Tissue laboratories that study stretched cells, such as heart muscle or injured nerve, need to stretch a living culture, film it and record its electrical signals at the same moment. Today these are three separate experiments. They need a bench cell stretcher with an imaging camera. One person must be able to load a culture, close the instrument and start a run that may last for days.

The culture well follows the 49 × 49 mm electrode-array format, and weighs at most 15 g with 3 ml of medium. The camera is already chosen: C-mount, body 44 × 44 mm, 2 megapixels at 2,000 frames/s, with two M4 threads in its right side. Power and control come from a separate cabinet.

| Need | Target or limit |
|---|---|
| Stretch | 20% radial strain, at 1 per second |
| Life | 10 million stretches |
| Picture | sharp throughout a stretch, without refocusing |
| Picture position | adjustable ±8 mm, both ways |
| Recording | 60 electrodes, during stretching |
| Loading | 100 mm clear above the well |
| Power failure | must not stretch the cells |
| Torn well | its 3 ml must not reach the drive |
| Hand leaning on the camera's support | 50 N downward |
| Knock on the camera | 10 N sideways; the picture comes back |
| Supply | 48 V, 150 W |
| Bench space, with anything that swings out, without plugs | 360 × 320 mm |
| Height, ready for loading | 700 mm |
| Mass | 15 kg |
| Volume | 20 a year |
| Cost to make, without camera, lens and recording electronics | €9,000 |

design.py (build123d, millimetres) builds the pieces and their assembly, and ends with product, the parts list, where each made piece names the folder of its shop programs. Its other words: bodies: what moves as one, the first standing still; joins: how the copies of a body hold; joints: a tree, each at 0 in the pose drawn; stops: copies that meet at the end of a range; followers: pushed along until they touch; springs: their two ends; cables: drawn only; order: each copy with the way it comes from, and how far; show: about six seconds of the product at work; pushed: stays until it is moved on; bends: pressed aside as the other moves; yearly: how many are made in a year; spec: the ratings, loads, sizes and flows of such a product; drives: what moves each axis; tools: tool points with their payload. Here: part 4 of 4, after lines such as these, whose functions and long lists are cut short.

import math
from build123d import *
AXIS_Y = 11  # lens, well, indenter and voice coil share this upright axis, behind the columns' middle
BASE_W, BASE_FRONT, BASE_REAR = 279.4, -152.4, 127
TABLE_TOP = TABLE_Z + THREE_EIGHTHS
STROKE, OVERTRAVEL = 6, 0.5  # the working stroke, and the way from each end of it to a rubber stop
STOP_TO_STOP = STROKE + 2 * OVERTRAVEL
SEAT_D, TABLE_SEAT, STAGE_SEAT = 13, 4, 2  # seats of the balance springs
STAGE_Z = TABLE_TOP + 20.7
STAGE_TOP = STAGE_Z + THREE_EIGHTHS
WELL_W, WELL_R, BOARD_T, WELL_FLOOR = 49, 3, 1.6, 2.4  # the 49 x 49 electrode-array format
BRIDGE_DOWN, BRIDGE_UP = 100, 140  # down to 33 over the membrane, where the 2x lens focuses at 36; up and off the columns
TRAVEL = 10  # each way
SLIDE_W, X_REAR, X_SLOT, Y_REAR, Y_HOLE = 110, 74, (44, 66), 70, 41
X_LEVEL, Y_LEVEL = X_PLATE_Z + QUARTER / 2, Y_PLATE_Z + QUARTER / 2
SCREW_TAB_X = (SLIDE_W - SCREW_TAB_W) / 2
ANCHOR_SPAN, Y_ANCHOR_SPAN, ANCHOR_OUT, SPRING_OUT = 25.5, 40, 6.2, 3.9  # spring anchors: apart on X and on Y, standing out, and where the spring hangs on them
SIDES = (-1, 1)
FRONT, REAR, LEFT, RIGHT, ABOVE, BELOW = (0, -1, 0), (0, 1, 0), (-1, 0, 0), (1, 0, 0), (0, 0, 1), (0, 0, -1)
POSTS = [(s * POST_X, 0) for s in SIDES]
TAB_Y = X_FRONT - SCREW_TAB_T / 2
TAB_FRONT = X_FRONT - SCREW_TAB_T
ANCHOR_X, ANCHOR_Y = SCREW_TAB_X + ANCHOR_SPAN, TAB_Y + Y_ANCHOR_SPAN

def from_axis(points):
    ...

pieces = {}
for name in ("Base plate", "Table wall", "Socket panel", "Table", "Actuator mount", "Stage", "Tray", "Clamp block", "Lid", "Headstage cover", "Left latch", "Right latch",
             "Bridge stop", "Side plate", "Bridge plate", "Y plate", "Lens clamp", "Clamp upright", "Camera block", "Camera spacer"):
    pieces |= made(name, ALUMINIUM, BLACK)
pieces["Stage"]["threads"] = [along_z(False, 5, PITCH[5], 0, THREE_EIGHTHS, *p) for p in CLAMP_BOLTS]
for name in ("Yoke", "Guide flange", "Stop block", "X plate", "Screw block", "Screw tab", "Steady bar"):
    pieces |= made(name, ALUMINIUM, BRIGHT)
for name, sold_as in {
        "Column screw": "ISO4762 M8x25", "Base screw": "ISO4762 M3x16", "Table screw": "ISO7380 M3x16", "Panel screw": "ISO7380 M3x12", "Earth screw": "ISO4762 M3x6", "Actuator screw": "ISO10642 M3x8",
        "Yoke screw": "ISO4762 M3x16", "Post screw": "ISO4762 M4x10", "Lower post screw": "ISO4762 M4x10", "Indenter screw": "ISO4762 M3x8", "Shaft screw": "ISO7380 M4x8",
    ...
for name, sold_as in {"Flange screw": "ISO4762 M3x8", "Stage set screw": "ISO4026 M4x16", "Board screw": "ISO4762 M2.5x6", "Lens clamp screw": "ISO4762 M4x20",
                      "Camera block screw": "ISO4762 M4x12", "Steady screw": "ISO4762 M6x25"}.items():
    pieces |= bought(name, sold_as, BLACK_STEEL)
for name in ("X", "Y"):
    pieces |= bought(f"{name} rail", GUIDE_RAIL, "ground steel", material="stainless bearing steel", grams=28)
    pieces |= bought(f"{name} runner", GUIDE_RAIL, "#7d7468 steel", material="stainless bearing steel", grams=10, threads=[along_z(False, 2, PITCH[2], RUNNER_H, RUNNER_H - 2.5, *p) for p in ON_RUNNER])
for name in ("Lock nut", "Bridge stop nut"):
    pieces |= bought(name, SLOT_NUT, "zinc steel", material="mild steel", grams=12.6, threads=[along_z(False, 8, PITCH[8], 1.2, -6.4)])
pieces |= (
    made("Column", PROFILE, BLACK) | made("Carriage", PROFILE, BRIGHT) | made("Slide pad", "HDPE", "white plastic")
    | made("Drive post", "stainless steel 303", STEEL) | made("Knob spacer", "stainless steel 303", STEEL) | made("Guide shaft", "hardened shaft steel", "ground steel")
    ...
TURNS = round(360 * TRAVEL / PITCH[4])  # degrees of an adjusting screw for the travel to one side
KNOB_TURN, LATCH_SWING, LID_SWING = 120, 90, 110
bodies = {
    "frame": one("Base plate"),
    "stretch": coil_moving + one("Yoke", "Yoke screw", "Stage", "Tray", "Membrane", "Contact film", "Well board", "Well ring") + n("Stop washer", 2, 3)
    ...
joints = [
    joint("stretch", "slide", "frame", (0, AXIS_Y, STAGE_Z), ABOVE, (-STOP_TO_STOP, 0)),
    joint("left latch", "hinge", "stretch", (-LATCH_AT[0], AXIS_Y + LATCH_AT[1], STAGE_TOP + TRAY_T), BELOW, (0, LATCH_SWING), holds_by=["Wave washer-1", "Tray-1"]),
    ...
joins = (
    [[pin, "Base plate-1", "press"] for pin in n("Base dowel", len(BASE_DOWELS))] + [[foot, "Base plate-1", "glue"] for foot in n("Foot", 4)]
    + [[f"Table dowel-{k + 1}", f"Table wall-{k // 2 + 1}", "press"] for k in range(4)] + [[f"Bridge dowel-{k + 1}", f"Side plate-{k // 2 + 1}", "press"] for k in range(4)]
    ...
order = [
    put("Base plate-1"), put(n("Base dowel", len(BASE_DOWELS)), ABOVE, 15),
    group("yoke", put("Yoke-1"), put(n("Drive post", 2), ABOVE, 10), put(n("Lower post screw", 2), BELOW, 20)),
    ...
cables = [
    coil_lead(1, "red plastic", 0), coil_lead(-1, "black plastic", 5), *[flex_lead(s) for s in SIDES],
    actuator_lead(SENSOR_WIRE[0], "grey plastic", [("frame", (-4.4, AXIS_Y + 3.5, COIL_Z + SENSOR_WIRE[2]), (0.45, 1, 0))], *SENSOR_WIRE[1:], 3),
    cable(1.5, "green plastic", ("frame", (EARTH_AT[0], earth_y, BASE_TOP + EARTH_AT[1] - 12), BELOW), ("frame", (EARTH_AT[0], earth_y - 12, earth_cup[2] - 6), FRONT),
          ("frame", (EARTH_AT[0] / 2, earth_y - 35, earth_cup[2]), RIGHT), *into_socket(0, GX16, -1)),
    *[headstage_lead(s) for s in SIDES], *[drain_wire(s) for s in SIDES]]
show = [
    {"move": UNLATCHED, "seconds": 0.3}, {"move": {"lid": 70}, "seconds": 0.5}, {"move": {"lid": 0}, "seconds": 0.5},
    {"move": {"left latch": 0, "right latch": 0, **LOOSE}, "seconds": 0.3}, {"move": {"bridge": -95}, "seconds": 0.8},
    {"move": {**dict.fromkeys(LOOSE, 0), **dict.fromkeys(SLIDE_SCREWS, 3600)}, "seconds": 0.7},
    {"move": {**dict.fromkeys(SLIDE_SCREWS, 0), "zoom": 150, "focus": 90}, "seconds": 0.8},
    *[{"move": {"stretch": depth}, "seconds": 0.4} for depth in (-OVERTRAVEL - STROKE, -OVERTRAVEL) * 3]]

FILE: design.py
product = {
    "name": "Cell stretcher with imaging camera",
    "yearly": 20,
    "pieces": pieces, "bodies": bodies, "joins": joins, "joints": joints, "order": order,
    "drives": [{"joint": "stretch", "by": ["Voice coil cup-1", "Voice coil shaft-1"], "rated": 17, "peak": 45, "speed": 100, "brake": False}],
    "tools": [{"on": "Tray-1", "at": [0, AXIS_Y, STAGE_TOP + WELL_FLOOR], "payload_kg": 0.015}],
    "stops": [
        {"joint": "stretch", "at": 0, "between": ["Stop washer-2", "Guide flange-1"]}, {"joint": "stretch", "at": -STOP_TO_STOP, "between": ["Yoke-1", "Stop washer-1"]},
        {"joint": "lid", "at": 0, "between": ["Lid-1", "Tray-1"]}, {"joint": "lid", "at": LID_SWING, "between": ["Headstage cover-1", "Tray-1"]},
        {"joint": "bridge", "at": -BRIDGE_DOWN, "between": ["Carriage-1", "Bridge buffer-1"]},
        {"joint": "camera x", "at": -TRAVEL, "between": ["X plate-1", "Screw block-1"]}, {"joint": "camera x", "at": TRAVEL, "between": ["X plate-1", "Screw block-2"]},
        {"joint": "camera y", "at": -TRAVEL, "between": ["Y plate-1", "Screw tab-1"]}, {"joint": "camera y", "at": TRAVEL, "between": ["Y runner-2", "Y stop screw-1"]},
        *[{"joint": f"{side} y screw", "at": TURNS, "between": [f"Y adjusting screw-{k}", f"Screw tab-{k}"]} for k, side in enumerate(("left", "right"), 1)]],
    "followers": [{"joint": "camera x", "between": ["X plate-1", "X adjusting screw-1", "X adjusting screw-2"], "pushed": True},
                  {"joint": "camera y", "between": ["Y plate-1", "Y adjusting screw-1", "Y adjusting screw-2"], "toward": -1}],
    "bends": [["Membrane-1", "Indenter-1"]],
    "springs": [{"copy": f"Balance spring-{k}", "from": ["frame", [x, y, TABLE_TOP - TABLE_SEAT]], "to": ["stretch", [x, y, STAGE_Z + STAGE_SEAT]]} for k, (x, y) in enumerate(from_axis(POSTS), 1)]
    + [{"copy": f"Slide spring-{k}", "from": ["camera x", [s * (SCREW_TAB_X + 1), TAB_FRONT - SPRING_OUT, X_LEVEL]], "to": ["bridge", [s * (ANCHOR_X - 1), TAB_FRONT - SPRING_OUT, X_LEVEL]]} for k, s in enumerate(SIDES, 1)]
    + [{"copy": f"Return spring-{k}", "from": ["camera x", [s * (SLIDE_W / 2 + SPRING_OUT), TAB_Y + 1, Y_LEVEL]], "to": ["camera y", [s * (SLIDE_W / 2 + SPRING_OUT), ANCHOR_Y - 1, Y_LEVEL]]} for k, s in enumerate(SIDES, 1)],
    "cables": cables, "show": show,
    "spec": {
        "grams": 13000,
        "size": [BASE_W, None, 620], "volts": 48, "watts": 150,
        # Over the greased rim 20% radial strain needs 5 mm of the stroke, and 6 mm give 27%. There the membrane resists with 10 N at most, and the springs with 6 N more than the weight.
        "work": [{"drive": "stretch", "by": "motor", "out": "stretch", "travel": STROKE, "newtons": 10, "rated": 17}],
        "loads": [{"joint": "stretch", "newtons": 45}, {"on": "Bridge plate-1", "newtons": 50, "way": list(BELOW)}]},
}
